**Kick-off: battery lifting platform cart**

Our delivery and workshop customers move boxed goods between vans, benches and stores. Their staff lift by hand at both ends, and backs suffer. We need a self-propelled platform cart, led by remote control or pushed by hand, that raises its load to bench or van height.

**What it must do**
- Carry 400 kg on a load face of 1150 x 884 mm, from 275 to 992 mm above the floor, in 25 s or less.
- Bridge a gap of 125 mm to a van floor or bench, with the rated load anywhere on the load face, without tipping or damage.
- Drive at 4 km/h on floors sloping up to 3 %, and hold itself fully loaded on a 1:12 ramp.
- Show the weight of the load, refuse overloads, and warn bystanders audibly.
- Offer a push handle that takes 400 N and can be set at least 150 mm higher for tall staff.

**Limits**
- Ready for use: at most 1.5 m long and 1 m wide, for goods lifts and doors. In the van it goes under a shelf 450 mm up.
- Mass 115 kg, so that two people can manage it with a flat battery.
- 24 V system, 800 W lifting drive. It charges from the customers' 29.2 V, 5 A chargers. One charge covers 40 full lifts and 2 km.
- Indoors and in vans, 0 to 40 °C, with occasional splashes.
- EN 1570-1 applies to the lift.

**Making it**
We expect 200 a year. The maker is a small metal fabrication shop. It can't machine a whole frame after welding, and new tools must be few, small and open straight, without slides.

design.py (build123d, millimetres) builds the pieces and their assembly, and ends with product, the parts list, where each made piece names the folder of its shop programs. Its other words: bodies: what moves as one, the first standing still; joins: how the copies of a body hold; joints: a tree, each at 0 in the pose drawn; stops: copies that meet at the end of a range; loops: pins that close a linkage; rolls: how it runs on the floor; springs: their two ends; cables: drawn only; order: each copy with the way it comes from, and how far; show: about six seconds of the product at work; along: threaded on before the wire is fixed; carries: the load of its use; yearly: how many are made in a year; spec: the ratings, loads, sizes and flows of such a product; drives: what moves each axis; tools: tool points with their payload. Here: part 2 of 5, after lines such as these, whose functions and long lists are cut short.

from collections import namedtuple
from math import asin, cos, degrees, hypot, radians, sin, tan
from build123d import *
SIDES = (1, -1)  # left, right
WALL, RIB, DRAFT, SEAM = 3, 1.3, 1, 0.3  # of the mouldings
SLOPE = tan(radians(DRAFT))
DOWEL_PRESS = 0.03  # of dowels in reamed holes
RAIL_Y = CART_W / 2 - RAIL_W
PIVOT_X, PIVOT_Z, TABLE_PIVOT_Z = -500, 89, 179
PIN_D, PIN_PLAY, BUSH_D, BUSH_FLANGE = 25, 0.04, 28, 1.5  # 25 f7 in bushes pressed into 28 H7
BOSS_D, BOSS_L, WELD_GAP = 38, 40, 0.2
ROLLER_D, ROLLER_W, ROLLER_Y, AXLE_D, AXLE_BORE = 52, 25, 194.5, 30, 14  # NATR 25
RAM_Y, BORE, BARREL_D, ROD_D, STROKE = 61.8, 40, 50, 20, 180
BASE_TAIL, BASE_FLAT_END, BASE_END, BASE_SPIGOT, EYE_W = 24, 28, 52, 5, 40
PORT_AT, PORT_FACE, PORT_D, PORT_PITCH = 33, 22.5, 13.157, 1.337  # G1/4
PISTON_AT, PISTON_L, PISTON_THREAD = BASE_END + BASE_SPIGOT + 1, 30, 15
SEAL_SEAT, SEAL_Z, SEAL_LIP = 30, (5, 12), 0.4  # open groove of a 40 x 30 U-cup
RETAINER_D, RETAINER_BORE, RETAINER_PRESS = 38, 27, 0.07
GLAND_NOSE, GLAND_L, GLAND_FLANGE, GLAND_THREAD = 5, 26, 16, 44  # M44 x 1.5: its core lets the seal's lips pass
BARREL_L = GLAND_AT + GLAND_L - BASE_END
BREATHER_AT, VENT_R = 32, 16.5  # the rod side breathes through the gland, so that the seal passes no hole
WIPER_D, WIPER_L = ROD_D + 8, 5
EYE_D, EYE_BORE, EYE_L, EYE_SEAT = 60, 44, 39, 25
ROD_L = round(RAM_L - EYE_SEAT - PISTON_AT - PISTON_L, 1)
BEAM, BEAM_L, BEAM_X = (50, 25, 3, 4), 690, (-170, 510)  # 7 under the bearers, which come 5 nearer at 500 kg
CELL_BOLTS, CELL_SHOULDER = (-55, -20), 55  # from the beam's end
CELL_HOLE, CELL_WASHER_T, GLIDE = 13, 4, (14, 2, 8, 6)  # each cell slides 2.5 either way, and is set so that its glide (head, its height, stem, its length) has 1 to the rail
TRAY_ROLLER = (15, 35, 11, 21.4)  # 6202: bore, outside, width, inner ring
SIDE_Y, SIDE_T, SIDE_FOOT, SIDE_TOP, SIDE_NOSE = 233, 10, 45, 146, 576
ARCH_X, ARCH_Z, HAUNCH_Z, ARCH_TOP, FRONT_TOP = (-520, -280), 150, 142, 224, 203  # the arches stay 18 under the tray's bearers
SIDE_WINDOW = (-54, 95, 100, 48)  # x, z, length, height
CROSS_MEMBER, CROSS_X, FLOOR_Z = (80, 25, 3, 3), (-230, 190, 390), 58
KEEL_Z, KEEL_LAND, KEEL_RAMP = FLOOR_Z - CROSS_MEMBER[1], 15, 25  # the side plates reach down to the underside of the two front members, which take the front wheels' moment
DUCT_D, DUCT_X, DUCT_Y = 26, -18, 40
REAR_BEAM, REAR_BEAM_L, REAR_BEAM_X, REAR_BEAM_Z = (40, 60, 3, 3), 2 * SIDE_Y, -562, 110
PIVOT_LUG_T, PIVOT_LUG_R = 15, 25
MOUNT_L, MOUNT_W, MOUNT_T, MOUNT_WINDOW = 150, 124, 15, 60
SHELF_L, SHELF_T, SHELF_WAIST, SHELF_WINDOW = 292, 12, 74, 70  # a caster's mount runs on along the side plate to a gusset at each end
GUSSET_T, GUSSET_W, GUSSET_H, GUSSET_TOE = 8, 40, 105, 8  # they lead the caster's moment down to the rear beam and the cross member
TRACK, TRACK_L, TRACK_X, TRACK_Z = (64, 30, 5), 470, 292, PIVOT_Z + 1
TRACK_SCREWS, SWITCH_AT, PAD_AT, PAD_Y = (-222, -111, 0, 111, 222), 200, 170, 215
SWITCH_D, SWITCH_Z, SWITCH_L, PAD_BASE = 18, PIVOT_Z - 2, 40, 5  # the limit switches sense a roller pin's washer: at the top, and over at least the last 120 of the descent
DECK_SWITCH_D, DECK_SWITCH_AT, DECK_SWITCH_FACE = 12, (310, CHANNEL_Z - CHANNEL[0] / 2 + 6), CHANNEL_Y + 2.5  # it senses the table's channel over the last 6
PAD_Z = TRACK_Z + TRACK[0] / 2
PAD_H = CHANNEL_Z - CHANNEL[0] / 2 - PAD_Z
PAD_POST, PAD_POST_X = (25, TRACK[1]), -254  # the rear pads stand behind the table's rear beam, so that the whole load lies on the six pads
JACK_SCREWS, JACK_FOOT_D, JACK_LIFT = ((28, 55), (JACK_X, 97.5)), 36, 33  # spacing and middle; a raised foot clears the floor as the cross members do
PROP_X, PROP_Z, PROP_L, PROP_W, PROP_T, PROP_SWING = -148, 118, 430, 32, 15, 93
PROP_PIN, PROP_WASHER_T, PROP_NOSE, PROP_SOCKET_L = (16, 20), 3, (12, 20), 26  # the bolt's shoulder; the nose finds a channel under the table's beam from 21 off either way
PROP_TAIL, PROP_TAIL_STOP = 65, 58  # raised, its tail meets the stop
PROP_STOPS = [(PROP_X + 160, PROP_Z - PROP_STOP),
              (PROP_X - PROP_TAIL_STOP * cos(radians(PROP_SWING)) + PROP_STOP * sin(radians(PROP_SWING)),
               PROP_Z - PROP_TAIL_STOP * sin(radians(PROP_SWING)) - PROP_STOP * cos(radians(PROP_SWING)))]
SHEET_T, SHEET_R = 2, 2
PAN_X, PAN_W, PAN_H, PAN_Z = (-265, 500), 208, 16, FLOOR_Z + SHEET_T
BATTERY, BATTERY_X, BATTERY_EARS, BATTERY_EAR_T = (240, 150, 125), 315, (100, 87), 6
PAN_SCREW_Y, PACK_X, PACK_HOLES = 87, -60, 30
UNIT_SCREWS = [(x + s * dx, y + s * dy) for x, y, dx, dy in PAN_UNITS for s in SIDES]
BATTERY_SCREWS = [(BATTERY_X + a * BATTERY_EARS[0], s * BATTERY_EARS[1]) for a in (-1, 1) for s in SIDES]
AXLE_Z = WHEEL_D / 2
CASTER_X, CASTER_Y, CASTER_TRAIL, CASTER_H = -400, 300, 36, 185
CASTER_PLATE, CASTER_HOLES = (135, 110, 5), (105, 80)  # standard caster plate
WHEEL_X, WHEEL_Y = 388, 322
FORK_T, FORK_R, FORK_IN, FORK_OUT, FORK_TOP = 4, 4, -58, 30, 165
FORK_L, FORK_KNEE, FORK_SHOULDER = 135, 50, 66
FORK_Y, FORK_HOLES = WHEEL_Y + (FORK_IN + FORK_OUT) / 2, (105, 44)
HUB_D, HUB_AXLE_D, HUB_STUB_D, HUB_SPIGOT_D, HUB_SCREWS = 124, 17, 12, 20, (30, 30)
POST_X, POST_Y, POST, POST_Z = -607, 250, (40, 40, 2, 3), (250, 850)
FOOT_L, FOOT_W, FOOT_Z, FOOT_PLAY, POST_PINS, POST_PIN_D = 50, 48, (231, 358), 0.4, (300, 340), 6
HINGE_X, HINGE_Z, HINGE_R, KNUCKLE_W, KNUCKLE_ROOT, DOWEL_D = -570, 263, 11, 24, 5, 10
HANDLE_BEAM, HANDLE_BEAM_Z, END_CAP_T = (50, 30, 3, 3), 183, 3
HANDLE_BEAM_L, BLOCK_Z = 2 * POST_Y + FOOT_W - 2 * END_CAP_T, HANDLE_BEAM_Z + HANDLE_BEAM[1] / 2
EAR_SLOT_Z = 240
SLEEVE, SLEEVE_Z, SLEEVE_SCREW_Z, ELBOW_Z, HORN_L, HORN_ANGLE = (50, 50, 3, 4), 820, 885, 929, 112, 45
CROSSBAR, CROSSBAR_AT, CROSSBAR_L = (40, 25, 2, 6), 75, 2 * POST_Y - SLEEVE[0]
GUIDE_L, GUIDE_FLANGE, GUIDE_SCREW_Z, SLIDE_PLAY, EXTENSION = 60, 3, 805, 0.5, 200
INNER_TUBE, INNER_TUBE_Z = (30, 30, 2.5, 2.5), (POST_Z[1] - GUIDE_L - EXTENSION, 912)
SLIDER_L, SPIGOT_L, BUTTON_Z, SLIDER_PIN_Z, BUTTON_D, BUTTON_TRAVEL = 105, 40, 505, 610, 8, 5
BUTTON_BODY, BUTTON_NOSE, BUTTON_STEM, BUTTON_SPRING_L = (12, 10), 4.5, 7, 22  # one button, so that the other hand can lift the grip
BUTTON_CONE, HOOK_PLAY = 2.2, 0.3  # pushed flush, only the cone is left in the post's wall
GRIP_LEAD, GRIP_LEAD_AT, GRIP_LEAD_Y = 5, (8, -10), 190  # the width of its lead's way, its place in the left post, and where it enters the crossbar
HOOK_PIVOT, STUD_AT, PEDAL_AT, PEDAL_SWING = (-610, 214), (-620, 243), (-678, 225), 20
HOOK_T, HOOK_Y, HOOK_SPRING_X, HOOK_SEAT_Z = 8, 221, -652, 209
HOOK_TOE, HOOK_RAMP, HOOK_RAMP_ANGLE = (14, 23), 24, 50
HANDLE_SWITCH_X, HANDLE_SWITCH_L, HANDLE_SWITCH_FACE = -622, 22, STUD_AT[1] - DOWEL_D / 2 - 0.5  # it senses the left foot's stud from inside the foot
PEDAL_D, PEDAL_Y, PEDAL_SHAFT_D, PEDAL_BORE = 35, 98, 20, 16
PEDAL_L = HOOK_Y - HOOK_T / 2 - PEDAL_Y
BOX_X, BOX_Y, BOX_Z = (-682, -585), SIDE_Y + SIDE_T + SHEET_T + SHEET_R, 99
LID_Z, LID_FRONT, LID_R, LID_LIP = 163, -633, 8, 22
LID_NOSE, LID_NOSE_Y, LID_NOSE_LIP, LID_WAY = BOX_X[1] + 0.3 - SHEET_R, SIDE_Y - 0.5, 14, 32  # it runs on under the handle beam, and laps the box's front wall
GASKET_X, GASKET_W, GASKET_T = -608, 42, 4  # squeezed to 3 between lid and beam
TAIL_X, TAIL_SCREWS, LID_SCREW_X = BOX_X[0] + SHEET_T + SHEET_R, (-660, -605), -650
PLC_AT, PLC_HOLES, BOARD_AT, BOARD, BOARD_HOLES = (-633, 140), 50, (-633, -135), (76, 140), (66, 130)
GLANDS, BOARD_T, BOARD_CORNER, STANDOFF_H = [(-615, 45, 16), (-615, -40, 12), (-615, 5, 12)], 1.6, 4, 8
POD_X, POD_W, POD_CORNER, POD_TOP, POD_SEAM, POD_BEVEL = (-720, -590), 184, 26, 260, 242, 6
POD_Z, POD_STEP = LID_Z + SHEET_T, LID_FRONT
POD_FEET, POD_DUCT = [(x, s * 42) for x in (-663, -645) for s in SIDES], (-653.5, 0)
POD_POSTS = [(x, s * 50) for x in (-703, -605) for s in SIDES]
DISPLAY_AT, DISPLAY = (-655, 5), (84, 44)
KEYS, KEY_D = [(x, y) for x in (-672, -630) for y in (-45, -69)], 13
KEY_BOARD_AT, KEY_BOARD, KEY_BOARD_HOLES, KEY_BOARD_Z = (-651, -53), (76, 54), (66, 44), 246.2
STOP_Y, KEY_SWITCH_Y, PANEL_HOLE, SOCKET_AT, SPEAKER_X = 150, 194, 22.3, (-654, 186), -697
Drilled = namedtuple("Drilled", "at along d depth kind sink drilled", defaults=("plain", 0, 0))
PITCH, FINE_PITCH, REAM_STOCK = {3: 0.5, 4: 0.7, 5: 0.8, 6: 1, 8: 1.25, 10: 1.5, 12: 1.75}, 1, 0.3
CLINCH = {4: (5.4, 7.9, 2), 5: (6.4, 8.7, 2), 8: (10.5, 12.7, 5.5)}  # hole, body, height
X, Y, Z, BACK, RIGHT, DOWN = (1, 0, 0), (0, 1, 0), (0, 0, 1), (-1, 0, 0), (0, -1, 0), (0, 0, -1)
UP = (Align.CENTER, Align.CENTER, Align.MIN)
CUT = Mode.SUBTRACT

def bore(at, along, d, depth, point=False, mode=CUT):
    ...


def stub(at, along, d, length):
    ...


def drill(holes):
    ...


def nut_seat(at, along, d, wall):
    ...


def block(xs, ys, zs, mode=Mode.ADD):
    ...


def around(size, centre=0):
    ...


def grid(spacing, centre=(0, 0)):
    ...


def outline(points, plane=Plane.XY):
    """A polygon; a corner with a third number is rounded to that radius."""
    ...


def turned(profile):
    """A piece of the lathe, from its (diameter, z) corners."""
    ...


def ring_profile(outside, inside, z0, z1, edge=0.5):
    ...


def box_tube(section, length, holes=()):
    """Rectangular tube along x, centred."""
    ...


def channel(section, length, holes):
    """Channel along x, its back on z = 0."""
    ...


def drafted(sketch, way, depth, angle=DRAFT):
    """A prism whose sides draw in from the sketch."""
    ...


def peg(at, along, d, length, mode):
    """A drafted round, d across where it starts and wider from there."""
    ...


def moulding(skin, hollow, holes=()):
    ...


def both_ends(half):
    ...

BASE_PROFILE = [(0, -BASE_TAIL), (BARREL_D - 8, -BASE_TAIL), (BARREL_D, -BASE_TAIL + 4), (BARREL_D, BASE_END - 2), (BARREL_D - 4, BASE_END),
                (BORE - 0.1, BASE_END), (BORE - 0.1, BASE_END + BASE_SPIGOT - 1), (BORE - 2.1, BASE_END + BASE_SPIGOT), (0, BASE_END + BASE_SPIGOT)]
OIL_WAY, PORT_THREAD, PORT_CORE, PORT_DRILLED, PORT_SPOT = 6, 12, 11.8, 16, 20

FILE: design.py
def make_cylinder_base():
    with BuildPart() as base:
        add(turned(BASE_PROFILE))
        for s in SIDES:
            block(around(BARREL_D), (s * EYE_W / 2, s * BARREL_D), (-BASE_TAIL, BASE_FLAT_END), CUT)
        bore((0, -EYE_W / 2, 0), Y, BUSH_D, EYE_W)
        bore((0, 0, BASE_END + BASE_SPIGOT), DOWN, OIL_WAY, BASE_END + BASE_SPIGOT - PORT_AT + 3, point=True)
        port = (PORT_FACE, 0, PORT_AT)
        bore(port, X, PORT_SPOT, BARREL_D)
        bore(port, BACK, PORT_D, PORT_THREAD)
        bore(port, BACK, PORT_CORE, PORT_DRILLED, point=True)
        bore(port, BACK, OIL_WAY, PORT_FACE - 1, point=True)
    return base.part


BARREL_THREAD_L, BARREL_LEAD_IN = 20, 5.5
BARREL_PROFILE = [(BORE, 0), (BARREL_D - 4, 0), (BARREL_D, 2), (BARREL_D, BARREL_L - 0.5), (BARREL_D - 1, BARREL_L), (GLAND_THREAD + 1, BARREL_L),
                  (GLAND_THREAD, BARREL_L - 0.5), (GLAND_THREAD, BARREL_L - BARREL_THREAD_L), (BORE, BARREL_L - BARREL_THREAD_L - BARREL_LEAD_IN)]


def make_barrel():
    return turned(BARREL_PROFILE)


GLAND_END, GLAND_BORE, GLAND_RELIEF = GLAND_L + GLAND_FLANGE, ROD_D + 0.04, (GLAND_THREAD - 2.5, 3)
GLAND_OUTSIDE = [(BORE - 1.2, 0), (BORE - 0.2, 0.5), (BORE - 0.2, GLAND_NOSE + 2), (GLAND_THREAD, GLAND_NOSE + 4), (GLAND_THREAD, GLAND_L - GLAND_RELIEF[1]),
                 (GLAND_RELIEF[0], GLAND_L - GLAND_RELIEF[1]), (GLAND_RELIEF[0], GLAND_L), (BARREL_D, GLAND_L), (BARREL_D, GLAND_END - 1), (BARREL_D - 2, GLAND_END)]
GLAND_INSIDE = [(WIPER_D + 1, GLAND_END), (WIPER_D, GLAND_END - 0.5), (WIPER_D, GLAND_END - WIPER_L), (GLAND_BORE, GLAND_END - WIPER_L), (GLAND_BORE, 0.5), (GLAND_BORE + 1, 0)]
GLAND_HOLES = [*[Drilled((0, s * 21, GLAND_END), DOWN, 3.5, 5, drilled=5) for s in SIDES],  # for a pin spanner
               Drilled((-BARREL_D / 2, 0, BREATHER_AT), X, 5, 5.5, "tap", drilled=8), Drilled((-VENT_R, 0, 0), Z, 3.5, BREATHER_AT, drilled=BREATHER_AT)]


def make_gland():
    with BuildPart() as gland:
        add(turned(GLAND_OUTSIDE + GLAND_INSIDE))
        drill(GLAND_HOLES)
    return gland.part


PISTON_D = BORE - 0.08
PISTON_HOLE = [Drilled((0, 0, PISTON_L), DOWN, 12, PISTON_THREAD + 3, "tap", drilled=PISTON_THREAD + 7)]
PISTON_SPANNER_HOLES = [Drilled((s * 9, 0, 0), Z, 4, 5, drilled=5) for s in SIDES]  # the rod is held by its eye
PISTON_NOSE = RETAINER_BORE + RETAINER_PRESS
PISTON_PROFILE = [(0, 0), (PISTON_NOSE - 1, 0), (PISTON_NOSE, 0.5), (PISTON_NOSE, SEAL_Z[0]), (SEAL_SEAT - 1, SEAL_Z[0]), (SEAL_SEAT, SEAL_Z[0] + 1), (SEAL_SEAT, SEAL_Z[1]),
                  (PISTON_D, SEAL_Z[1]), (PISTON_D, PISTON_L - 1), (PISTON_D - 2, PISTON_L), (0, PISTON_L)]


def make_piston():
    with BuildPart() as piston:
        add(turned(PISTON_PROFILE))
        drill(PISTON_HOLE + PISTON_SPANNER_HOLES)
    return piston.part


def make_seal_retainer():
    end = SEAL_Z[0]
    return turned([(RETAINER_BORE, 0), (RETAINER_D, 0), (RETAINER_D, end - 0.5), (RETAINER_D - 1, end), (RETAINER_BORE + 1, end), (RETAINER_BORE, end - 0.5)])


ROD_FIT, M12_RELIEF = ROD_D - PIN_PLAY, (9.5, 3)
ROD_PROFILE = [(0, -PISTON_THREAD), (9.6, -PISTON_THREAD), (12, -PISTON_THREAD + 1.2), (12, -M12_RELIEF[1]), (M12_RELIEF[0], -M12_RELIEF[1]), (M12_RELIEF[0], 0),
               (ROD_FIT - 2, 0), (ROD_FIT, 2.5), (ROD_FIT, ROD_L - 0.5), (ROD_FIT - 1, ROD_L), (0, ROD_L)]


def make_rod():
    return turned(ROD_PROFILE)


def make_rod_eye():
    with BuildPart() as eye:
        add(turned(ring_profile(EYE_D, EYE_BORE, *around(EYE_L))))
        bore((EYE_SEAT, 0, 0), X, ROD_D + WELD_GAP, EYE_D)
    return eye.part


# ======== Chassis but for the side plates' tails
SIDE_OUT, SLOT_PLAY = SIDE_Y + SIDE_T, 0.3
MOUNT_REAR, MOUNT_FRONT = around(MOUNT_L + SLOT_PLAY, CASTER_X), around(MOUNT_L + SLOT_PLAY, WHEEL_X)
TAIL_Z, HANDLE_X = BOX_Z + SHEET_T, around(HANDLE_BEAM[0], POST_X)
NOTCHES = [[(a, foot), (a, FLOOR_Z), (b, FLOOR_Z), (b, foot)] for x, foot in zip(CROSS_X, (SIDE_FOOT, KEEL_Z, KEEL_Z)) for a, b in [around(CROSS_MEMBER[0] + SLOT_PLAY, x)]]
KEEL_X = (CROSS_X[1] - CROSS_MEMBER[0] / 2 - KEEL_LAND, CROSS_X[2] + CROSS_MEMBER[0] / 2 + KEEL_LAND)
SIDE_OUTLINE = [
    (TAIL_X, TAIL_Z), (HANDLE_X[1] - 1, TAIL_Z), (HANDLE_X[1] - 1, 76, 5), (ARCH_X[0], 76, 5), (ARCH_X[0], ARCH_Z, 20), (MOUNT_REAR[0], CASTER_H),
    (MOUNT_REAR[0], CASTER_H + SHELF_T), (MOUNT_REAR[1], CASTER_H + SHELF_T), (MOUNT_REAR[1], CASTER_H), (CASTER_X + 10, CASTER_H), (CASTER_X + 10, CASTER_H - 6),
    (ARCH_X[1] - 20, HAUNCH_Z, 50), (ARCH_X[1], HAUNCH_Z - 45, 30), (ARCH_X[1], SIDE_FOOT, 5),
    *NOTCHES[0], (KEEL_X[0] - KEEL_RAMP, SIDE_FOOT, 30), (KEEL_X[0], KEEL_Z, 10), *NOTCHES[1], *NOTCHES[2], (KEEL_X[1], KEEL_Z, 10), (KEEL_X[1] + KEEL_RAMP, SIDE_FOOT, 30),
    (SIDE_NOSE, SIDE_FOOT, 10), (SIDE_NOSE, SIDE_TOP - 6, 10), (MOUNT_FRONT[1] + 20, FRONT_TOP, 15), (MOUNT_FRONT[0] - 20, FRONT_TOP, 15),
    (MOUNT_FRONT[0] - 80, SIDE_TOP, 30), (ARCH_X[1] + 80, SIDE_TOP, 30), (ARCH_X[1] + 6, ARCH_TOP, 20), (HINGE_X + HINGE_R + 1, ARCH_TOP, 5),
    (HINGE_X + HINGE_R + 1, BLOCK_Z), (HANDLE_X[1], BLOCK_Z), (HANDLE_X[1], BLOCK_Z - HANDLE_BEAM[1]), (HANDLE_X[0], BLOCK_Z - HANDLE_BEAM[1]),
    (HANDLE_X[0], LID_Z), (TAIL_X, LID_Z, 6)]
SIDE_HOLES = [*[Drilled((TRACK_X + s * SWITCH_AT, SWITCH_Z, SIDE_T), DOWN, SWITCH_D, SIDE_T, "fine") for s in SIDES], Drilled((*DECK_SWITCH_AT, SIDE_T), DOWN, DECK_SWITCH_D, SIDE_T, "fine"),
              Drilled((PROP_X, PROP_Z, SIDE_T), DOWN, 12, SIDE_T, "tap"), *[Drilled((x, z, SIDE_T), DOWN, 8, SIDE_T, "tap") for x, z in PROP_STOPS],
              *[Drilled((TRACK_X + x, TRACK_Z, SIDE_T), DOWN, 5.5, SIDE_T) for x in TRACK_SCREWS], *[Drilled((x, z, SIDE_T), DOWN, 6.6, SIDE_T) for x, z in grid(*JACK_SCREWS)],
              *[Drilled((x, TAIL_Z, SIDE_T / 2), Y, 5, 10, "tap", drilled=13) for x in TAIL_SCREWS],
              Drilled((LID_SCREW_X, LID_Z, SIDE_T / 2), RIGHT, 5, 10, "tap", drilled=13)]


def make_side_plate():
    with BuildPart() as plate:
        with BuildSketch():
            add(outline(SIDE_OUTLINE))
            with Locations(SIDE_WINDOW[:2]):
                RectangleRounded(*SIDE_WINDOW[2:], 12, mode=CUT)
            with Locations((WHEEL_X, FORK_TOP + MOUNT_T / 2)):
                Rectangle(MOUNT_L + SLOT_PLAY, MOUNT_T + SLOT_PLAY, mode=CUT)
        extrude(amount=SIDE_T, dir=Z)
        drill(SIDE_HOLES)
    return plate.part


CROSS_MEMBER_L, CROSS_SCREW_X = 2 * SIDE_OUT, BATTERY_X + BATTERY_EARS[0] - CROSS_X[2]
CROSS_MEMBER_HOLES = [nut_seat((s * PAN_SCREW_Y, -CROSS_SCREW_X, CROSS_MEMBER[1] / 2), DOWN, 6, CROSS_MEMBER[2]) for s in SIDES]
DUCT_MEMBER_HOLES = CROSS_MEMBER_HOLES + [Drilled((s * DUCT_Y, -DUCT_X, CROSS_MEMBER[1] / 2), DOWN, DUCT_D, CROSS_MEMBER[2]) for s in SIDES]
REAR_BEAM_HOLES = [Drilled((0, 0, -REAR_BEAM[1] / 2), Z, 5, REAR_BEAM[2])]  # weld vent
HANDLE_BEAM_HOLES = [*[Drilled((y, 0, HANDLE_BEAM[1] / 2), DOWN, PANEL_HOLE, HANDLE_BEAM[2]) for y in (STOP_Y, KEY_SWITCH_Y)],  # 22.3 panel holes
                     *[Drilled((y, 0, -HANDLE_BEAM[1] / 2), Z, 36, HANDLE_BEAM[2]) for y in (STOP_Y, KEY_SWITCH_Y)],
                     Drilled((POST_Y, POST_X - HANDLE_SWITCH_X, HANDLE_BEAM[1] / 2), DOWN, 8, HANDLE_BEAM[2], sink=10),  # for the handle switch's lead
                     Drilled((POST_Y + GRIP_LEAD_AT[1], -GRIP_LEAD_AT[0], HANDLE_BEAM[1] / 2), DOWN, 8, HANDLE_BEAM[2], sink=10)]  # for the grip switch's


def make_cross_member():
    return box_tube(CROSS_MEMBER, CROSS_MEMBER_L, CROSS_MEMBER_HOLES)


def make_duct_member():
    return box_tube(CROSS_MEMBER, CROSS_MEMBER_L, DUCT_MEMBER_HOLES)


def make_rear_beam():
    return box_tube(REAR_BEAM, REAR_BEAM_L, REAR_BEAM_HOLES)


def make_handle_beam():
    return box_tube(HANDLE_BEAM, HANDLE_BEAM_L, HANDLE_BEAM_HOLES)


def make_beam_cap():
    with BuildPart() as cap:
        with BuildSketch():
            RectangleRounded(HANDLE_BEAM[0], HANDLE_BEAM[1], HANDLE_BEAM[3])
        extrude(amount=END_CAP_T)
    return cap.part


PIVOT_LUG_HOLES = [Drilled((0, 0, PIVOT_LUG_T), DOWN, PIN_D, PIVOT_LUG_T, "ream")]


def make_pivot_lug():
    face, top = REAR_BEAM_X + REAR_BEAM[0] / 2 - PIVOT_X, REAR_BEAM_Z + REAR_BEAM[1] / 2 - PIVOT_Z - 4
    with BuildPart() as lug:
        extrude(outline([(face, top), (face, top - REAR_BEAM[1] + 8), (-18, -PIVOT_LUG_R, 20), (PIVOT_LUG_R, -PIVOT_LUG_R, 24),
                         (PIVOT_LUG_R, 16, 20)]), PIVOT_LUG_T, dir=Z)
        drill(PIVOT_LUG_HOLES)
    return lug.part


MOUNT_Y = SIDE_Y + MOUNT_W / 2
CASTER_MOUNT_HOLES = [Drilled((x, y, SHELF_T), DOWN, 10, SHELF_T, "tap") for x, y in grid(CASTER_HOLES, (0, CASTER_Y - MOUNT_Y))]
FORK_MOUNT_HOLES = [Drilled((x, y, MOUNT_T), DOWN, 9, MOUNT_T) for x, y in grid(FORK_HOLES, (0, FORK_Y - MOUNT_Y))]


def mount(half, thickness, window, holes):
    """A plate from the corners of its front half; its tongue lies in the side plate."""
    with BuildPart() as plate:
        extrude(outline(half + [(-p[0], *p[1:]) for p in reversed(half)]), thickness, dir=Z)
        bore((0, CASTER_Y - MOUNT_Y, 0), Z, window, thickness)
        drill(holes)
    return plate.part


def make_caster_mount():
    x, root = MOUNT_L / 2, SIDE_OUT - MOUNT_Y
    return mount([(x, -MOUNT_W / 2), (x, root), (SHELF_L / 2, root), (SHELF_L / 2, root + GUSSET_W), (x, root + SHELF_WAIST, 20), (x - 6, MOUNT_W / 2, 12)],
                 SHELF_T, SHELF_WINDOW, CASTER_MOUNT_HOLES)


def make_fork_mount():
    return mount([(MOUNT_L / 2, -MOUNT_W / 2), (MOUNT_L / 2, SIDE_OUT - MOUNT_Y + 20), (FORK_L / 2, FORK_Y + FORK_HOLES[1] / 2 + 18 - MOUNT_Y, 12)], MOUNT_T, MOUNT_WINDOW, FORK_MOUNT_HOLES)


def make_caster_gusset():
    with BuildPart() as gusset:
        extrude(outline([(0, 0), (0, -GUSSET_H), (GUSSET_TOE, -GUSSET_H), (GUSSET_W, -GUSSET_TOE), (GUSSET_W, 0)]), GUSSET_T, dir=Z)
    return gusset.part


PAD_POST_H = PAD_Z - FLOOR_Z
PAD_POST_HOLES = [Drilled((0, PAD_Y - SIDE_Y + PAD_POST[1] / 2, PAD_POST_H / 2), DOWN, 5, 10, "tap", drilled=13)]


def make_pad_post():
    with BuildPart() as post:
        Box(*PAD_POST, PAD_POST_H)
        drill(PAD_POST_HOLES)
    return post.part


TRACK_HOLES = [*[Drilled((x, 0, 0), Z, 5, TRACK[2], "tap") for x in TRACK_SCREWS],
               *[Drilled((s * SWITCH_AT, SWITCH_Z - TRACK_Z, 0), Z, SWITCH_D + 4, TRACK[2]) for s in SIDES],
               *[Drilled((s * PAD_AT, TRACK[0] / 2, SIDE_Y - PAD_Y), RIGHT, 5, TRACK[2], "tap") for s in SIDES]]


def make_track():
    return channel(TRACK, TRACK_L, TRACK_HOLES)


def make_prop():
    half = [(-PROP_TAIL, PROP_W / 2, 2), (PROP_L - PROP_NOSE[1], PROP_W / 2, 5), (PROP_L, PROP_NOSE[0] / 2, 3)]
    with BuildPart() as prop:
        with BuildSketch():
            add(outline([(p[0], -p[1], *p[2:]) for p in half] + half[::-1]))
            Circle(PROP_PIN[0] / 2 + 0.15, mode=CUT)
        extrude(amount=PROP_T)
    return prop.part


def u_section(width, height, thickness, radius, plane):
    """Bent sheet with its back on the sketch's x axis."""
    w, inner = width / 2, width / 2 - thickness
    return outline([(-w, height), (-w, 0, radius + thickness), (w, 0, radius + thickness), (w, height), (inner, height),
                    (inner, thickness, radius), (-inner, thickness, radius), (-inner, height)], plane)


PAN_SCREWS = [(CROSS_X[0] + CROSS_SCREW_X, s * PAN_SCREW_Y) for s in SIDES]
PAN_HOLES = [*[(x, y, 5.5) for x, y in UNIT_SCREWS], *[(x, y, 6.6) for x, y in PAN_SCREWS + BATTERY_SCREWS],
             *[(PACK_X, s * PACK_HOLES, 9) for s in SIDES], *[(CROSS_X[1] + DUCT_X, s * DUCT_Y, DUCT_D + 5) for s in SIDES]]


def make_belly_pan():
    with BuildPart() as pan:
        extrude(u_section(PAN_W, PAN_H, SHEET_T, SHEET_R, Plane.YZ.offset(PAN_X[0])), PAN_X[1] - PAN_X[0], dir=X)
        for x, y, d in PAN_HOLES:
            bore((x, y, 0), Z, d, SHEET_T)
    return pan.part


# ======== Front forks. Each is screwed to its hub motor on the bench, and then to its mount from above
FORK_DROP, FORK_W, FORK_GAP = FORK_TOP - AXLE_Z, FORK_OUT - FORK_IN + 2 * FORK_T, 1
CHEEK_HOLES = [Drilled((x, -FORK_HOLES[1] / 2, FORK_DROP), DOWN, CLINCH[8][0], FORK_T) for x in around(FORK_HOLES[0])]  # drilled to size for the clinch nuts
Leg = namedtuple("Leg", "width toe holes")
OUTER_LEG = Leg(44, 20, [(0, 0, HUB_STUB_D + 0.3)])
MOTOR_LEG = Leg(56, 28, [(0, 0, HUB_SPIGOT_D + 0.3), *[(x, y, 6.6) for x, y in grid(HUB_SCREWS)]])


def fork_leg(leg, plane=Plane.XY):
    """From the axle up to the crown."""
    half = [(leg.width / 2, -leg.toe, 12), (leg.width / 2, FORK_KNEE, 10), (FORK_L / 2, FORK_SHOULDER, 5), (FORK_L / 2, FORK_DROP)]
    with BuildSketch(plane) as sketch:
        add(outline(half + [(-p[0], *p[1:]) for p in reversed(half)]))
        for x, y, d in leg.holes:
            with Locations((x, y)):
                Circle(d / 2, mode=CUT)
    return sketch.sketch


def cheek(leg):
    """Half of a fork, its flange towards the other."""
    with BuildPart() as piece:
        extrude(u_section(FORK_W, FORK_DROP + leg.toe, FORK_T, FORK_R, Plane((-FORK_L / 2, 0, FORK_DROP), RIGHT, X)), FORK_L, dir=X)
        extrude(fork_leg(leg, Plane.XZ.offset(FORK_GAP / 2)), FORK_W, dir=RIGHT, mode=Mode.INTERSECT)
        drill(CHEEK_HOLES)
    return piece.part


def make_fork_cheek():
    return cheek(OUTER_LEG)


def make_motor_cheek():
    return cheek(MOTOR_LEG)


# ======== Handle. Its pieces are drawn about the post's axis, at their height above the floor
HINGE_U, FOOT_FRONT = HINGE_X - POST_X, FOOT_L / 2
EAR_SLOT = KNUCKLE_W + 0.6
BLOCK_HOLES = [Drilled((HINGE_U, FOOT_W / 2, HINGE_Z), RIGHT, DOWEL_D - DOWEL_PRESS, FOOT_W, "ream"),
               Drilled((HOOK_PIVOT[0] - POST_X, FOOT_W / 2, HOOK_PIVOT[1]), RIGHT, DOWEL_D - DOWEL_PRESS, FOOT_W, "ream")]
BLOCK_SWITCH_HOLE = [Drilled((HANDLE_SWITCH_X - POST_X, 0, FOOT_Z[0]), DOWN, 8, 19, "fine", drilled=FOOT_Z[0] - BLOCK_Z + 1),
                     Drilled((*GRIP_LEAD_AT, FOOT_Z[0]), DOWN, GRIP_LEAD + 1, FOOT_Z[0] - BLOCK_Z, sink=GRIP_LEAD + 3)]
FOOT_BORE = POST[0] + FOOT_PLAY
FOOT_PINS = [Drilled((HINGE_U, KNUCKLE_W / 2, HINGE_Z), RIGHT, DOWEL_D + 0.08, KNUCKLE_W, "ream"),
             Drilled((STUD_AT[0] - POST_X, FOOT_W / 2, STUD_AT[1]), RIGHT, DOWEL_D - DOWEL_PRESS, FOOT_W, "ream")]
FOOT_HOLES = [Drilled((FOOT_FRONT, 0, z), BACK, POST_PIN_D - DOWEL_PRESS, FOOT_L, "ream") for z in POST_PINS]
FOOT_SECTION = [(-FOOT_FRONT, -FOOT_W / 2, 3), (FOOT_FRONT, -FOOT_W / 2, 3), (FOOT_FRONT, -KNUCKLE_W / 2), (HINGE_U + HINGE_R, -KNUCKLE_W / 2),
                (HINGE_U + HINGE_R, KNUCKLE_W / 2), (FOOT_FRONT, KNUCKLE_W / 2), (FOOT_FRONT, FOOT_W / 2, 3), (-FOOT_FRONT, FOOT_W / 2, 3)]
FOOT_SOCKET = [(x, y, 2) for x, y in ((-FOOT_BORE / 2, -FOOT_BORE / 2), (FOOT_BORE / 2, -FOOT_BORE / 2), (FOOT_BORE / 2, FOOT_BORE / 2), (-FOOT_BORE / 2, FOOT_BORE / 2))]


def make_hinge_block():
    with BuildPart() as piece:
        block((-FOOT_FRONT, HINGE_U + HINGE_R), around(FOOT_W), (BLOCK_Z, FOOT_Z[0]))
        block(around(2 * HINGE_R, HINGE_U), around(FOOT_W), (FOOT_Z[0], HINGE_Z))
        stub((HINGE_U, -FOOT_W / 2, HINGE_Z), Y, 2 * HINGE_R, FOOT_W)
        block(around(4 * HINGE_R, HINGE_U), around(EAR_SLOT), (EAR_SLOT_Z, FOOT_Z[1]), CUT)
        drill(BLOCK_HOLES + BLOCK_SWITCH_HOLE)
    return piece.part


def make_handle_foot():
    """An extrusion, its fin milled down to the knuckle."""
    tip = HINGE_U + HINGE_R
    with BuildPart() as foot:
        extrude(outline(FOOT_SECTION, Plane.XY.offset(FOOT_Z[0])), FOOT_Z[1] - FOOT_Z[0], dir=Z)
        extrude(outline(FOOT_SOCKET, Plane.XY.offset(FOOT_Z[0])), FOOT_Z[1] - FOOT_Z[0], dir=Z, mode=CUT)
        with BuildSketch(Plane.XZ):
            for s, end in ((1, FOOT_Z[1] + 1), (-1, FOOT_Z[0] - 1)):
                add(outline([(FOOT_FRONT, end), (FOOT_FRONT, HINGE_Z + s * HINGE_R, KNUCKLE_ROOT), (HINGE_U, HINGE_Z + s * HINGE_R), (HINGE_U, HINGE_Z), (tip + 1, HINGE_Z), (tip + 1, end)][::s]))
            with Locations((HINGE_U, HINGE_Z)):
                Circle(HINGE_R - 0.001, mode=CUT)
        extrude(amount=KNUCKLE_W / 2, both=True, mode=CUT)
        drill(FOOT_PINS + FOOT_HOLES)
    return foot.part


POST_L, POST_MID = POST_Z[1] - POST_Z[0], sum(POST_Z) / 2
POST_HOLES = [*[Drilled((z - POST_MID, 0, -POST[1] / 2), Z, POST_PIN_D + 0.2, POST[1]) for z in POST_PINS],
              *[Drilled((BUTTON_Z + up - POST_MID, 0, -POST[1] / 2), Z, BUTTON_D + 0.3, POST[2]) for up in (0, EXTENSION / 2, EXTENSION)],
              Drilled((GUIDE_SCREW_Z - POST_MID, 0, -POST[1] / 2), Z, CLINCH[4][0], POST[2])]
INNER_TUBE_L, INNER_TUBE_MID = INNER_TUBE_Z[1] - INNER_TUBE_Z[0], sum(INNER_TUBE_Z) / 2
INNER_TUBE_HOLES = [Drilled((SLIDER_PIN_Z - INNER_TUBE_MID, INNER_TUBE[0] / 2, 0), RIGHT, 5 - DOWEL_PRESS, INNER_TUBE[0], "ream"),
                    Drilled((SLEEVE_SCREW_Z - INNER_TUBE_MID, 0, INNER_TUBE[1] / 2), DOWN, 5.5, INNER_TUBE[1])]
SLEEVE_L, SLEEVE_FACE = ELBOW_Z - SLEEVE_Z, SLEEVE[1] / 2
SLEEVE_HOLES = [Drilled((SLEEVE_SCREW_Z - ELBOW_Z, 0, SLEEVE_FACE), DOWN, 5.5, SLEEVE[2], sink=11.3), Drilled((SLEEVE_SCREW_Z - ELBOW_Z, 0, -SLEEVE_FACE), Z, 5.5, SLEEVE[2])]
CROSSBAR_HOLES = [Drilled((GRIP_LEAD_Y, 0, -CROSSBAR[1] / 2), Z, GRIP_LEAD, CROSSBAR[2])]  # under the grip switch
HORN_HOLES = [Drilled((-CROSSBAR_AT, SLEEVE[0] / 2, 0), RIGHT, 14, SLEEVE[2], sink=16)]  # inside the crossbar's end
ADAPTER_W, ADAPTER_BORE, ADAPTER_Z = SLEEVE[0] - 2 * SLEEVE[2] - 0.3, INNER_TUBE[0] + 0.3, (POST_Z[1] + GUIDE_FLANGE, INNER_TUBE_Z[1])
ADAPTER_WALL = (ADAPTER_W - ADAPTER_BORE) / 2
ADAPTER_HOLES = [Drilled((-ADAPTER_W / 2, 0, SLEEVE_SCREW_Z), X, 5.5, ADAPTER_WALL, sink=6.5), Drilled((ADAPTER_W / 2, 0, SLEEVE_SCREW_Z), BACK, 5, ADAPTER_WALL, "tap")]


def square(width, radius):
    return [(x * width / 2, y * width / 2, radius) for x, y in ((-1, -1), (1, -1), (1, 1), (-1, 1))]


def make_post():
    return box_tube(POST, POST_L, POST_HOLES)


def make_inner_tube():
    return box_tube(INNER_TUBE, INNER_TUBE_L, INNER_TUBE_HOLES)


def make_crossbar():
    return box_tube(CROSSBAR, CROSSBAR_L, CROSSBAR_HOLES)


def elbow_leg(length, holes=()):
    """From the elbow's mitre along -x; +z is the inside of the bend."""
    with BuildPart() as leg:
        add(box_tube(SLEEVE, 2 * length, holes))
        split(bisect_by=Plane((0, 0, 0), z_dir=(-1, 0, -tan(radians(HORN_ANGLE / 2)))))
    return leg.part


def make_sleeve():
    return elbow_leg(SLEEVE_L, SLEEVE_HOLES)


def make_horn():
    return elbow_leg(HORN_L)


def make_cable_horn():
    return elbow_leg(HORN_L, HORN_HOLES)


def make_sleeve_adapter():
    with BuildPart() as adapter:
        start = Plane.XY.offset(ADAPTER_Z[0])
        extrude(outline(square(ADAPTER_W, 2), start), ADAPTER_Z[1] - ADAPTER_Z[0], dir=Z)
        extrude(outline(square(ADAPTER_BORE, 2), start), ADAPTER_Z[1] - ADAPTER_Z[0], dir=Z, mode=CUT)
        drill(ADAPTER_HOLES)
    return adapter.part


GUIDE_W, GUIDE_TOP, GUIDE_DRAFT = POST[0] - 2 * POST[2] - SLIDE_PLAY, POST_Z[1] + GUIDE_FLANGE, 0.6
GUIDE_HOLES = [Drilled((GUIDE_W / 2, 0, GUIDE_SCREW_Z), BACK, 4.2, 4)]


def guide_skin():
    with BuildPart() as guide:
        add(drafted(outline(square(GUIDE_W, 3), Plane.XY.offset(POST_Z[1])), DOWN, GUIDE_L, GUIDE_DRAFT))
        add(drafted(outline(square(POST[0], POST[3]), Plane.XY.offset(POST_Z[1])), Z, GUIDE_FLANGE))
    return guide.part


def guide_bore():
    return drafted(outline(square(INNER_TUBE[0] + SLIDE_PLAY, 1), Plane.XY.offset(GUIDE_TOP)), DOWN, GUIDE_L + GUIDE_FLANGE, -GUIDE_DRAFT)


def make_post_guide():
    return moulding(guide_skin(), guide_bore(), GUIDE_HOLES)

BUTTON_X = POST[0] / 2 - POST[2]  # where a button's shoulder bears
BUTTON_FLOOR, BUTTON_POCKET = BUTTON_X - BUTTON_BODY[1] - BUTTON_SPRING_L, BUTTON_BODY[0] + 0.4
SLIDER_Z, SPIGOT_W = INNER_TUBE_Z[0] - SLIDER_L, INNER_TUBE[0] - 2 * INNER_TUBE[2] - 0.3
SLIDER_SLOT_Y = GRIP_LEAD_AT[1] + GRIP_LEAD / 2 - 0.5  # the floor of the lead's slot
SLIDER_HOLES = [Drilled((0, -SPIGOT_W / 2, SLIDER_PIN_Z), Y, 5.1, SPIGOT_W)]


def make_slider():
    with BuildPart() as slider:
        extrude(outline(square(GUIDE_W, 2), Plane.XY.offset(SLIDER_Z)), SLIDER_L, dir=Z)
        chamfer(slider.edges().group_by(Axis.Z)[0], 1)
        extrude(outline(square(SPIGOT_W, 2), Plane.XY.offset(INNER_TUBE_Z[0])), SPIGOT_L, dir=Z)
        bore((BUTTON_FLOOR, 0, BUTTON_Z), X, BUTTON_POCKET, GUIDE_W)
        block(around(GRIP_LEAD, GRIP_LEAD_AT[0]), (-GUIDE_W, SLIDER_SLOT_Y), (SLIDER_Z, INNER_TUBE_Z[0] + SPIGOT_L), CUT)
        drill(SLIDER_HOLES)
    return slider.part


BUTTON_TAIL = BUTTON_TRAVEL - BUTTON_BODY[1] - BUTTON_SPRING_L
BUTTON_PROFILE = [(0, BUTTON_TAIL), (BUTTON_STEM - 1, BUTTON_TAIL), (BUTTON_STEM, BUTTON_TAIL + 0.5), (BUTTON_STEM, -BUTTON_BODY[1]), (BUTTON_BODY[0], -BUTTON_BODY[1]),
                  (BUTTON_BODY[0], 0), (BUTTON_D, 0), (BUTTON_D, BUTTON_NOSE - BUTTON_CONE), (BUTTON_D - 2 * BUTTON_CONE, BUTTON_NOSE), (0, BUTTON_NOSE)]


def make_height_button():
    return turned(BUTTON_PROFILE)


BUTTON_SPRING, PEDAL_SPRING = (11, 1), (14, 1.6)  # outside, wire
PEDAL_SPRING_L = HOOK_SEAT_Z - POD_Z


def coil(spring, length):
    with BuildPart() as piece:
        Cylinder(spring[0] / 2, length, align=UP)
        Hole(spring[0] / 2 - spring[1])
    return piece.part


def make_button_spring():
    return coil(BUTTON_SPRING, BUTTON_SPRING_L)


def make_pedal_spring():
    return coil(PEDAL_SPRING, PEDAL_SPRING_L)


def from_pivot(point):
    return point[0] - HOOK_PIVOT[0], point[1] - HOOK_PIVOT[1]


HOOK_HOLES = [Drilled((0, 0, HOOK_T), DOWN, DOWEL_D + 0.1, HOOK_T, "ream"), Drilled((*from_pivot(PEDAL_AT), HOOK_T), DOWN, 8.4, HOOK_T)]


def make_hook():
    """The hook closes over the foot's stud from behind. Its toe stands on the beam when the pedal is up, and its heel when it is down; the returning stud opens it by the ramp."""
    stud, bar, (seat_x, seat_z) = from_pivot(STUD_AT), from_pivot(PEDAL_AT), from_pivot((HOOK_SPRING_X, HOOK_SEAT_Z))
    drop, swing, out = BLOCK_Z - HOOK_PIVOT[1], radians(PEDAL_SWING), Vector(stud).normalized()
    ahead = Vector(out.Y, -out.X)
    throat = Vector(stud) + ahead * HOOK_PLAY
    crown = throat + out * (DOWEL_D / 2 + HOOK_PLAY)
    tip = crown + ahead * (5 - HOOK_PLAY)  # the lip runs square to the radius, so that a load can't open it
    crest = tip + Vector(-cos(radians(HOOK_RAMP_ANGLE)), sin(radians(HOOK_RAMP_ANGLE))) * HOOK_RAMP
    heel = [(u * cos(swing) + drop * sin(swing), drop * cos(swing) - u * sin(swing)) for u in (-21, -6)]
    with BuildPart() as hook:
        with BuildSketch():
            add(outline([(bar[0], bar[1] + 12), (bar[0], bar[1] - 12), (seat_x - 9, seat_z), (seat_x - 3, seat_z), (seat_x - 3, seat_z - 7, 1), (seat_x + 3, seat_z - 7, 1),
                         (seat_x + 3, seat_z), (seat_x + 9, seat_z), heel[0], (*heel[1], 2), (8, drop + 4, 4), (HOOK_TOE[0], drop, 1), (HOOK_TOE[1], drop, 1), (HOOK_TOE[1], drop + 10, 4),
                         (11, 12, 6), (stud[0], stud[1] - 10), stud, (crown.X, crown.Y), (tip.X, tip.Y, 0.5), (crest.X, crest.Y, 2), (crest.X - 7, crest.Y - 3, 4), (stud[0] - 22, stud[1] - 12, 8)]))
            with Locations(bar):
                Circle(12)
            with Locations(throat):
                Circle(DOWEL_D / 2 + HOOK_PLAY, mode=CUT)
        extrude(amount=HOOK_T, dir=Z)
        drill(HOOK_HOLES)
    return hook.part


PEDAL_END, PEDAL_BAR_L = PEDAL_Y + PEDAL_L, PEDAL_L - 0.2
PEDAL_SHAFT_END = [(PEDAL_SHAFT_D, PEDAL_Y), (PEDAL_BORE - 0.1, PEDAL_Y), (PEDAL_BORE - 0.1, PEDAL_END - 0.5), (PEDAL_BORE - 1.1, PEDAL_END), (0, PEDAL_END)]
PEDAL_SHAFT_HOLES = [Drilled((0, 0, s * PEDAL_END), (0, 0, -s), 8, 15, "tap", drilled=19) for s in SIDES]


def make_pedal_shaft():
    with BuildPart() as shaft:
        add(turned(both_ends(PEDAL_SHAFT_END)))
        drill(PEDAL_SHAFT_HOLES)
    return shaft.part


def make_pedal_bar():
    with BuildPart() as bar:
        Cylinder(PEDAL_D / 2, PEDAL_BAR_L, align=UP)
        chamfer(bar.edges().filter_by(GeomType.CIRCLE), 2)
        Hole(PEDAL_BORE / 2)
    return bar.part


# ======== Carrier and pod
BEND_OUT = SHEET_T + SHEET_R
BOX_FLOOR_X, BOX_FLOOR_Y = (BOX_X[0] + BEND_OUT, BOX_X[1] - BEND_OUT), BOX_Y - BEND_OUT
BOX_REAR_H, BOX_SIDE_H, BOX_FRONT_H, BOX_FRONT_Y = 54, LID_Z - BOX_Z - 0.5, LID_Z - BOX_Z - SHEET_R, SIDE_Y - 2
BOX_SIDE_CORNER = 5
BOX_SCREW_HOLES = [Drilled((x, s * (SIDE_Y + SIDE_T / 2), 0), Z, 5.5, SHEET_T) for x in TAIL_SCREWS for s in SIDES]
BOX_HOLES = [*[(x, y, 4.2) for x, y in grid(BOARD_HOLES, BOARD_AT)],
             *[(PLC_AT[0], PLC_AT[1] + s * PLC_HOLES, 5.5) for s in SIDES], *[(x, y, d + 0.3) for x, y, d in GLANDS]]


def l_section(height, plane, radius=SHEET_R):
    """A wall bent up at the sketch's origin, from where its bend begins."""
    out = radius + SHEET_T
    with BuildSketch(plane) as sketch:
        with BuildLine():
            RadiusArc((0, 0), (out, out), -out)
            Polyline((out, out), (out, height), (radius, height), (radius, out))
            RadiusArc((radius, out), (0, SHEET_T), radius)
            Line((0, SHEET_T), (0, 0))
        make_face()
    return sketch.sketch


def make_carrier_box():
    x0, x1 = BOX_FLOOR_X
    with BuildPart() as box:
        block(BOX_FLOOR_X, around(2 * BOX_FLOOR_Y), (0, SHEET_T))
        extrude(l_section(BOX_REAR_H, Plane((x0, 0, 0), BACK, Y)), BOX_FLOOR_Y, both=True)
        extrude(l_section(BOX_FRONT_H, Plane((x1, 0, 0), X, RIGHT)), BOX_FRONT_Y, both=True)
        for s in SIDES:
            extrude(l_section(BOX_SIDE_H, Plane(((x0 + x1) / 2, s * BOX_FLOOR_Y, 0), (0, s, 0), (s, 0, 0))), (x1 - x0) / 2, both=True)
        corner = [(x0, BOX_SIDE_H - BOX_SIDE_CORNER), (x0 + BOX_SIDE_CORNER, BOX_SIDE_H), (x0, BOX_SIDE_H)]
        extrude(outline(corner, Plane.XZ), BOX_Y, both=True, mode=CUT)
        for x, y, d in BOX_HOLES:
            bore((x, y, 0), Z, d, SHEET_T)
        drill(BOX_SCREW_HOLES)
    return box.part


LID_BEND_X = BOX_X[0] - 0.3 + LID_R
LID_HOLES = [*[(LID_SCREW_X, s * (SIDE_Y + SIDE_T / 2), 5.5) for s in SIDES], *[(HOOK_SPRING_X, s * HOOK_Y, CLINCH[5][0]) for s in SIDES],
             *[(x, y, 4.6) for x, y in POD_FEET], (*POD_DUCT, DUCT_D), *[(POST_X, y, LID_WAY) for y in (STOP_Y, KEY_SWITCH_Y)]]


def make_carrier_lid():
    with BuildPart() as lid:
        block((LID_BEND_X, LID_FRONT), around(2 * BOX_Y), (0, SHEET_T))
        extrude(l_section(LID_LIP, Plane((LID_BEND_X, 0, SHEET_T), BACK, RIGHT), LID_R), BOX_Y, both=True)
        block((LID_FRONT, LID_NOSE), around(2 * LID_NOSE_Y), (0, SHEET_T))
        extrude(l_section(LID_NOSE_LIP, Plane((LID_NOSE, 0, SHEET_T), X, Y)), LID_NOSE_Y, both=True)
        for x, y, d in LID_HOLES:
            bore((x, y, 0), Z, d, SHEET_T)
    return lid.part


def make_lid_gasket():
    """Drawn free. It shuts the seam, and rings the ways of the stop button and the key switch."""
    with BuildPart() as gasket:
        Box(GASKET_W, 2 * SIDE_Y, GASKET_T, align=UP)
        for y in (STOP_Y, KEY_SWITCH_Y):
            bore((POST_X - GASKET_X, y, 0), Z, LID_WAY, GASKET_T)
    return gasket.part


def pod_plan(z, inset=0):
    x0, x1, y, c = POD_X[0] + inset, POD_X[1] - inset, POD_W / 2 - inset, POD_CORNER - inset * 0.586
    corners = [(x0, c - y), (x0 + c, -y), (x1 - c, -y), (x1, c - y), (x1, y - c), (x1 - c, y), (x0 + c, y), (x0, y - c)]
    return outline([(*p, max(10 - inset, 2)) for p in corners], Plane.XY.offset(z))


POD_CEILING, POD_FLOOR, POD_SCREW_Z = POD_TOP - WALL, POD_Z + WALL, POD_SEAM - 4
SOCKET = (SOCKET_AT[0], POD_W / 2 - (POD_SEAM - SOCKET_AT[1]) * SLOPE, SOCKET_AT[1]), (0, -1, SLOPE)
POD_BASE_HOLES = [Drilled(*SOCKET, PANEL_HOLE, WALL + 1)]


def pod_tub(inset):
    """It steps up at the front, where it rides on the handle beam."""
    with BuildPart() as tub:
        add(drafted(pod_plan(POD_SEAM, inset), DOWN, POD_SEAM - POD_Z - inset))
        fillet(tub.edges().group_by(Axis.Z)[0], WALL + 1 - inset)
        riser, tread = POD_STEP - inset, BLOCK_Z + inset
        extrude(outline([(riser, tread), (POD_X[1], tread), (POD_X[1], POD_Z), (riser - (tread - POD_Z) * SLOPE, POD_Z)], Plane.XZ), POD_W, both=True, mode=CUT)
    return tub.part


def pod_base_skin():
    with BuildPart() as skin:
        add(pod_tub(0))
        for x, y in POD_POSTS:
            peg((x, y, POD_SCREW_Z), DOWN, 8.6, POD_SEAM - POD_Z, CUT)
    return skin.part


def pod_base_room():
    with BuildPart() as room:
        add(pod_tub(WALL))
        for x, y in POD_POSTS:
            peg((x, y, POD_SEAM), DOWN, 14, POD_SEAM - POD_Z, CUT)
            stub((x, y, POD_SCREW_Z), Z, 4.6, POD_SEAM - POD_SCREW_Z)
        for x, y in POD_FEET:
            peg((x, y, POD_FLOOR + 9), DOWN, 8.5, 9, CUT)
            stub((x, y, POD_Z), Z, 3.3, WALL + 9)
        x, half, low = PEDAL_AT[0], PEDAL_SHAFT_D / 2 + 2, PEDAL_AT[1] - 37  # the pedal shaft's slot
        extrude(outline([(x - half - 1, POD_SEAM), (x - half, low, half - 2), (x + half, low, half - 2), (x + half + 1, POD_SEAM)], Plane.XZ), POD_W / 2, both=True)
        stub((*POD_DUCT, POD_Z), Z, DUCT_D + 4, WALL)
        with BuildSketch(Plane.XY.offset(POD_Z)):  # speaker holes
            with Locations((SPEAKER_X, 0)), GridLocations(6, 6, 4, 4):
                Circle(1.5)
        extrude(amount=WALL)
    return room.part


def make_pod_base():
    return moulding(pod_base_skin(), pod_base_room(), POD_BASE_HOLES)


def pod_cap(inset):
    with BuildPart() as cap:
        add(drafted(pod_plan(POD_SEAM, inset), Z, POD_TOP - POD_SEAM - inset))
        chamfer(cap.edges().group_by(Axis.Z)[-1], POD_BEVEL - 0.586 * inset)
        levels = cap.edges().group_by(Axis.Z)
        fillet(levels[-1] + levels[-3], WALL + 1 - inset)
    return cap.part


def pod_lid_room():
    with BuildPart() as room:
        add(pod_cap(WALL))
        for places, z, d, pilot in ((POD_POSTS, POD_SEAM, 8.5, 3), (grid(KEY_BOARD_HOLES, KEY_BOARD_AT), KEY_BOARD_Z + BOARD_T, 6, 2.1)):
            for x, y in places:
                peg((x, y, z), Z, d, POD_CEILING - z, CUT)
                peg((x, y, POD_CEILING), DOWN, pilot, POD_CEILING - z, Mode.ADD)
        block(around(DISPLAY[0] + 0.5, DISPLAY_AT[0]), around(DISPLAY[1] + 0.5, DISPLAY_AT[1]), (POD_CEILING, POD_TOP))
        for x, y in KEYS:
            stub((x, y, POD_CEILING), Z, KEY_D + 0.6, WALL)
    return room.part


def make_pod_lid():
    return moulding(pod_cap(0), pod_lid_room())


def board(size, holes):
    with BuildPart() as piece:
        with BuildSketch():
            RectangleRounded(*size, BOARD_CORNER)
            with GridLocations(*holes, 2, 2):
                Circle(1.6, mode=CUT)
        extrude(amount=BOARD_T)
    return piece.part


def make_driver_board():
    return board(BOARD, BOARD_HOLES)


def make_key_board():
    return board(KEY_BOARD, KEY_BOARD_HOLES)


# ======== Bought parts, to their outside sizes
def thread(male, d, start, end, pitch=None):
    return {"male": male, "d": d, "pitch": pitch or PITCH[d], "from": list(start), "to": list(end)}


def screw(standard, d, length):
    head = {"ISO4762": {4: 7, 5: 8.5, 6: 10, 8: 13, 10: 16}, "ISO7380": {4: 7.6, 5: 9.5, 6: 10.5, 8: 14}, "ISO7045": {3: 5.6}}.get(standard, {}).get(d, 1.9 * d)
    top = {"ISO4762": [(d, 0), (head, 0), (head, 0.9 * d), (0.9 * head, d), (0, d)],
           "ISO7380": [(d, 0), (head, 0), (head, 0.08 * d), (0.8 * head, 0.33 * d), (0.42 * head, 0.55 * d), (0, 0.55 * d)],
           "ISO10642": [(d, -0.62 * d), (2.24 * d, 0), (0, 0)]}.get(standard, [(d, 0), (head, 0), (head, 0.45 * d), (0.6 * head, 0.8 * d), (0, 0.8 * d)])
    tip = [(0.2 * d, -length), (d, 0.8 * d - length)] if standard == "TAPPING" else [(d - 1, -length), (d, 0.5 - length)]
    with BuildPart() as piece:
        add(turned([(0, -length), *tip, *top]))
        with BuildSketch(Plane.XY.offset(top[-1][1])):
            RegularPolygon(0.3 * d, 6, major_radius=False)
        extrude(amount=-0.4 * d, mode=CUT)
    return piece.part


def make_deck_screw():
    return turned([(0, -8), (2.2, -8), (3, -7.2), (3, 0), (10, 0), (10, 1), (5.6, 1), (4.6, 2.6), (0, 2.6)])


def ring(outside, inside, z0, z1):
    return turned([(inside, z0), (outside, z0), (outside, z1), (inside, z1)])


def nut(d, flats, height):
    with BuildPart() as piece:
        with BuildSketch():
            RegularPolygon(flats / 2, 6, major_radius=False)
            Circle(d / 2, mode=CUT)
        extrude(amount=height)
    return piece.part


def dowel(d, length):
    return turned([(0, 0), (0.8 * d, 0), (d, 0.1 * d), (d, length - 0.1 * d), (0.8 * d, length), (0, length)])


def pull_dowel(d, length):
    with BuildPart() as piece:
        add(dowel(d, length))
        bore((0, 0, length), DOWN, 5, 12)
    return piece.part


def inner_ring(bearing):
    return ring(bearing[3], bearing[0], 0, bearing[2])


def outer_ring(bearing):
    return turned(ring_profile(bearing[1], bearing[3] + 0.5, 0, bearing[2], 0.3))


def flanged_bush(d, outside, flange, thick, length):
    tip = thick - length
    return turned([(d, tip), (outside - 1, tip), (outside + 0.05, tip + 1), (outside + 0.05, 0), (flange, 0), (flange, thick), (d, thick)])


def make_roller_race():
    return turned([(PIN_D, 0), (41, 0), (41, 2), (30, 2), (30, ROLLER_W - 2), (41, ROLLER_W - 2), (41, ROLLER_W), (PIN_D, ROLLER_W)])


def make_roller_tyre():
    return turned([(41.4, 0.5), (ROLLER_D - 1, 0.5), (ROLLER_D, 1), (ROLLER_D, ROLLER_W - 1), (ROLLER_D - 1, ROLLER_W - 0.5), (41.4, ROLLER_W - 0.5),
                   (41.4, ROLLER_W - 2.1), (30.1, ROLLER_W - 2.1), (30.1, 2.1), (41.4, 2.1)])


def make_rest_pad():
    return turned([(5.5, 0), (26, 0), (24, PAD_H), (11, PAD_H), (11, PAD_BASE), (5.5, PAD_BASE)])


CELL_BASE, CELL_TAPPED, JOURNAL_END = BEAM[2] - BEAM[1] / 2, 15.5, CELL_SHOULDER + TRAY_ROLLER[2]
CELL_THREADS = [thread(False, 8, (0, y, CELL_BASE), (0, y, CELL_BASE + CELL_TAPPED)) for y in CELL_BOLTS]


def make_load_cell():
    """Its tang lies in the beam's end; the journal carries a tray roller, and in its end the glide that guides the rail sideways."""
    with BuildPart() as cell:
        with BuildSketch(Plane.XZ), Locations((0, -0.15)):
            RectangleRounded(BEAM[0] - 2 * BEAM[2] - 0.5, BEAM[1] - 2 * BEAM[2] - 0.3, 1.5)
        extrude(amount=70)
        block(around(30), (0, RAIL_Y - BEAM_L / 2 - 3), around(23))
        for s in SIDES:
            bore((s * 15, 25, 0), (-s, 0, 0), 17, 11)
        stub((0, 40, 0), Y, 20, CELL_SHOULDER - 40)
        stub((0, 40, 0), Y, TRAY_ROLLER[0] + 0.01, JOURNAL_END - 40)
        bore((0, JOURNAL_END, 0), RIGHT, GLIDE[2], GLIDE[3] + 1)
        for y in CELL_BOLTS:
            bore((0, y, CELL_BASE), Z, 8, CELL_TAPPED)
    return cell.part


def make_side_glide():
    head, height, stem, length = GLIDE
    return turned([(0, -length), (stem - 1, -length), (stem + 0.04, 1 - length), (stem + 0.04, 0), (head, 0), (head, height / 2), (head - 4, height), (0, height)])


def unit_threads(dx, dy):
    return [thread(False, 5, (s * dx, s * dy, 0), (s * dx, s * dy, 10)) for s in SIDES]


def unit(size, place, studs=()):
    """A cased unit on two M5 inserts, with its terminal studs on top."""
    with BuildPart() as case:
        Box(*size, align=UP)
        fillet(case.edges().filter_by(Axis.Z), 3)
        for s in SIDES:
            bore((s * place[-2], s * place[-1], 0), Z, 5, 10)
        for x, y in studs:
            stub((x, y, size[2]), Z, 10, 8)
    return case.part
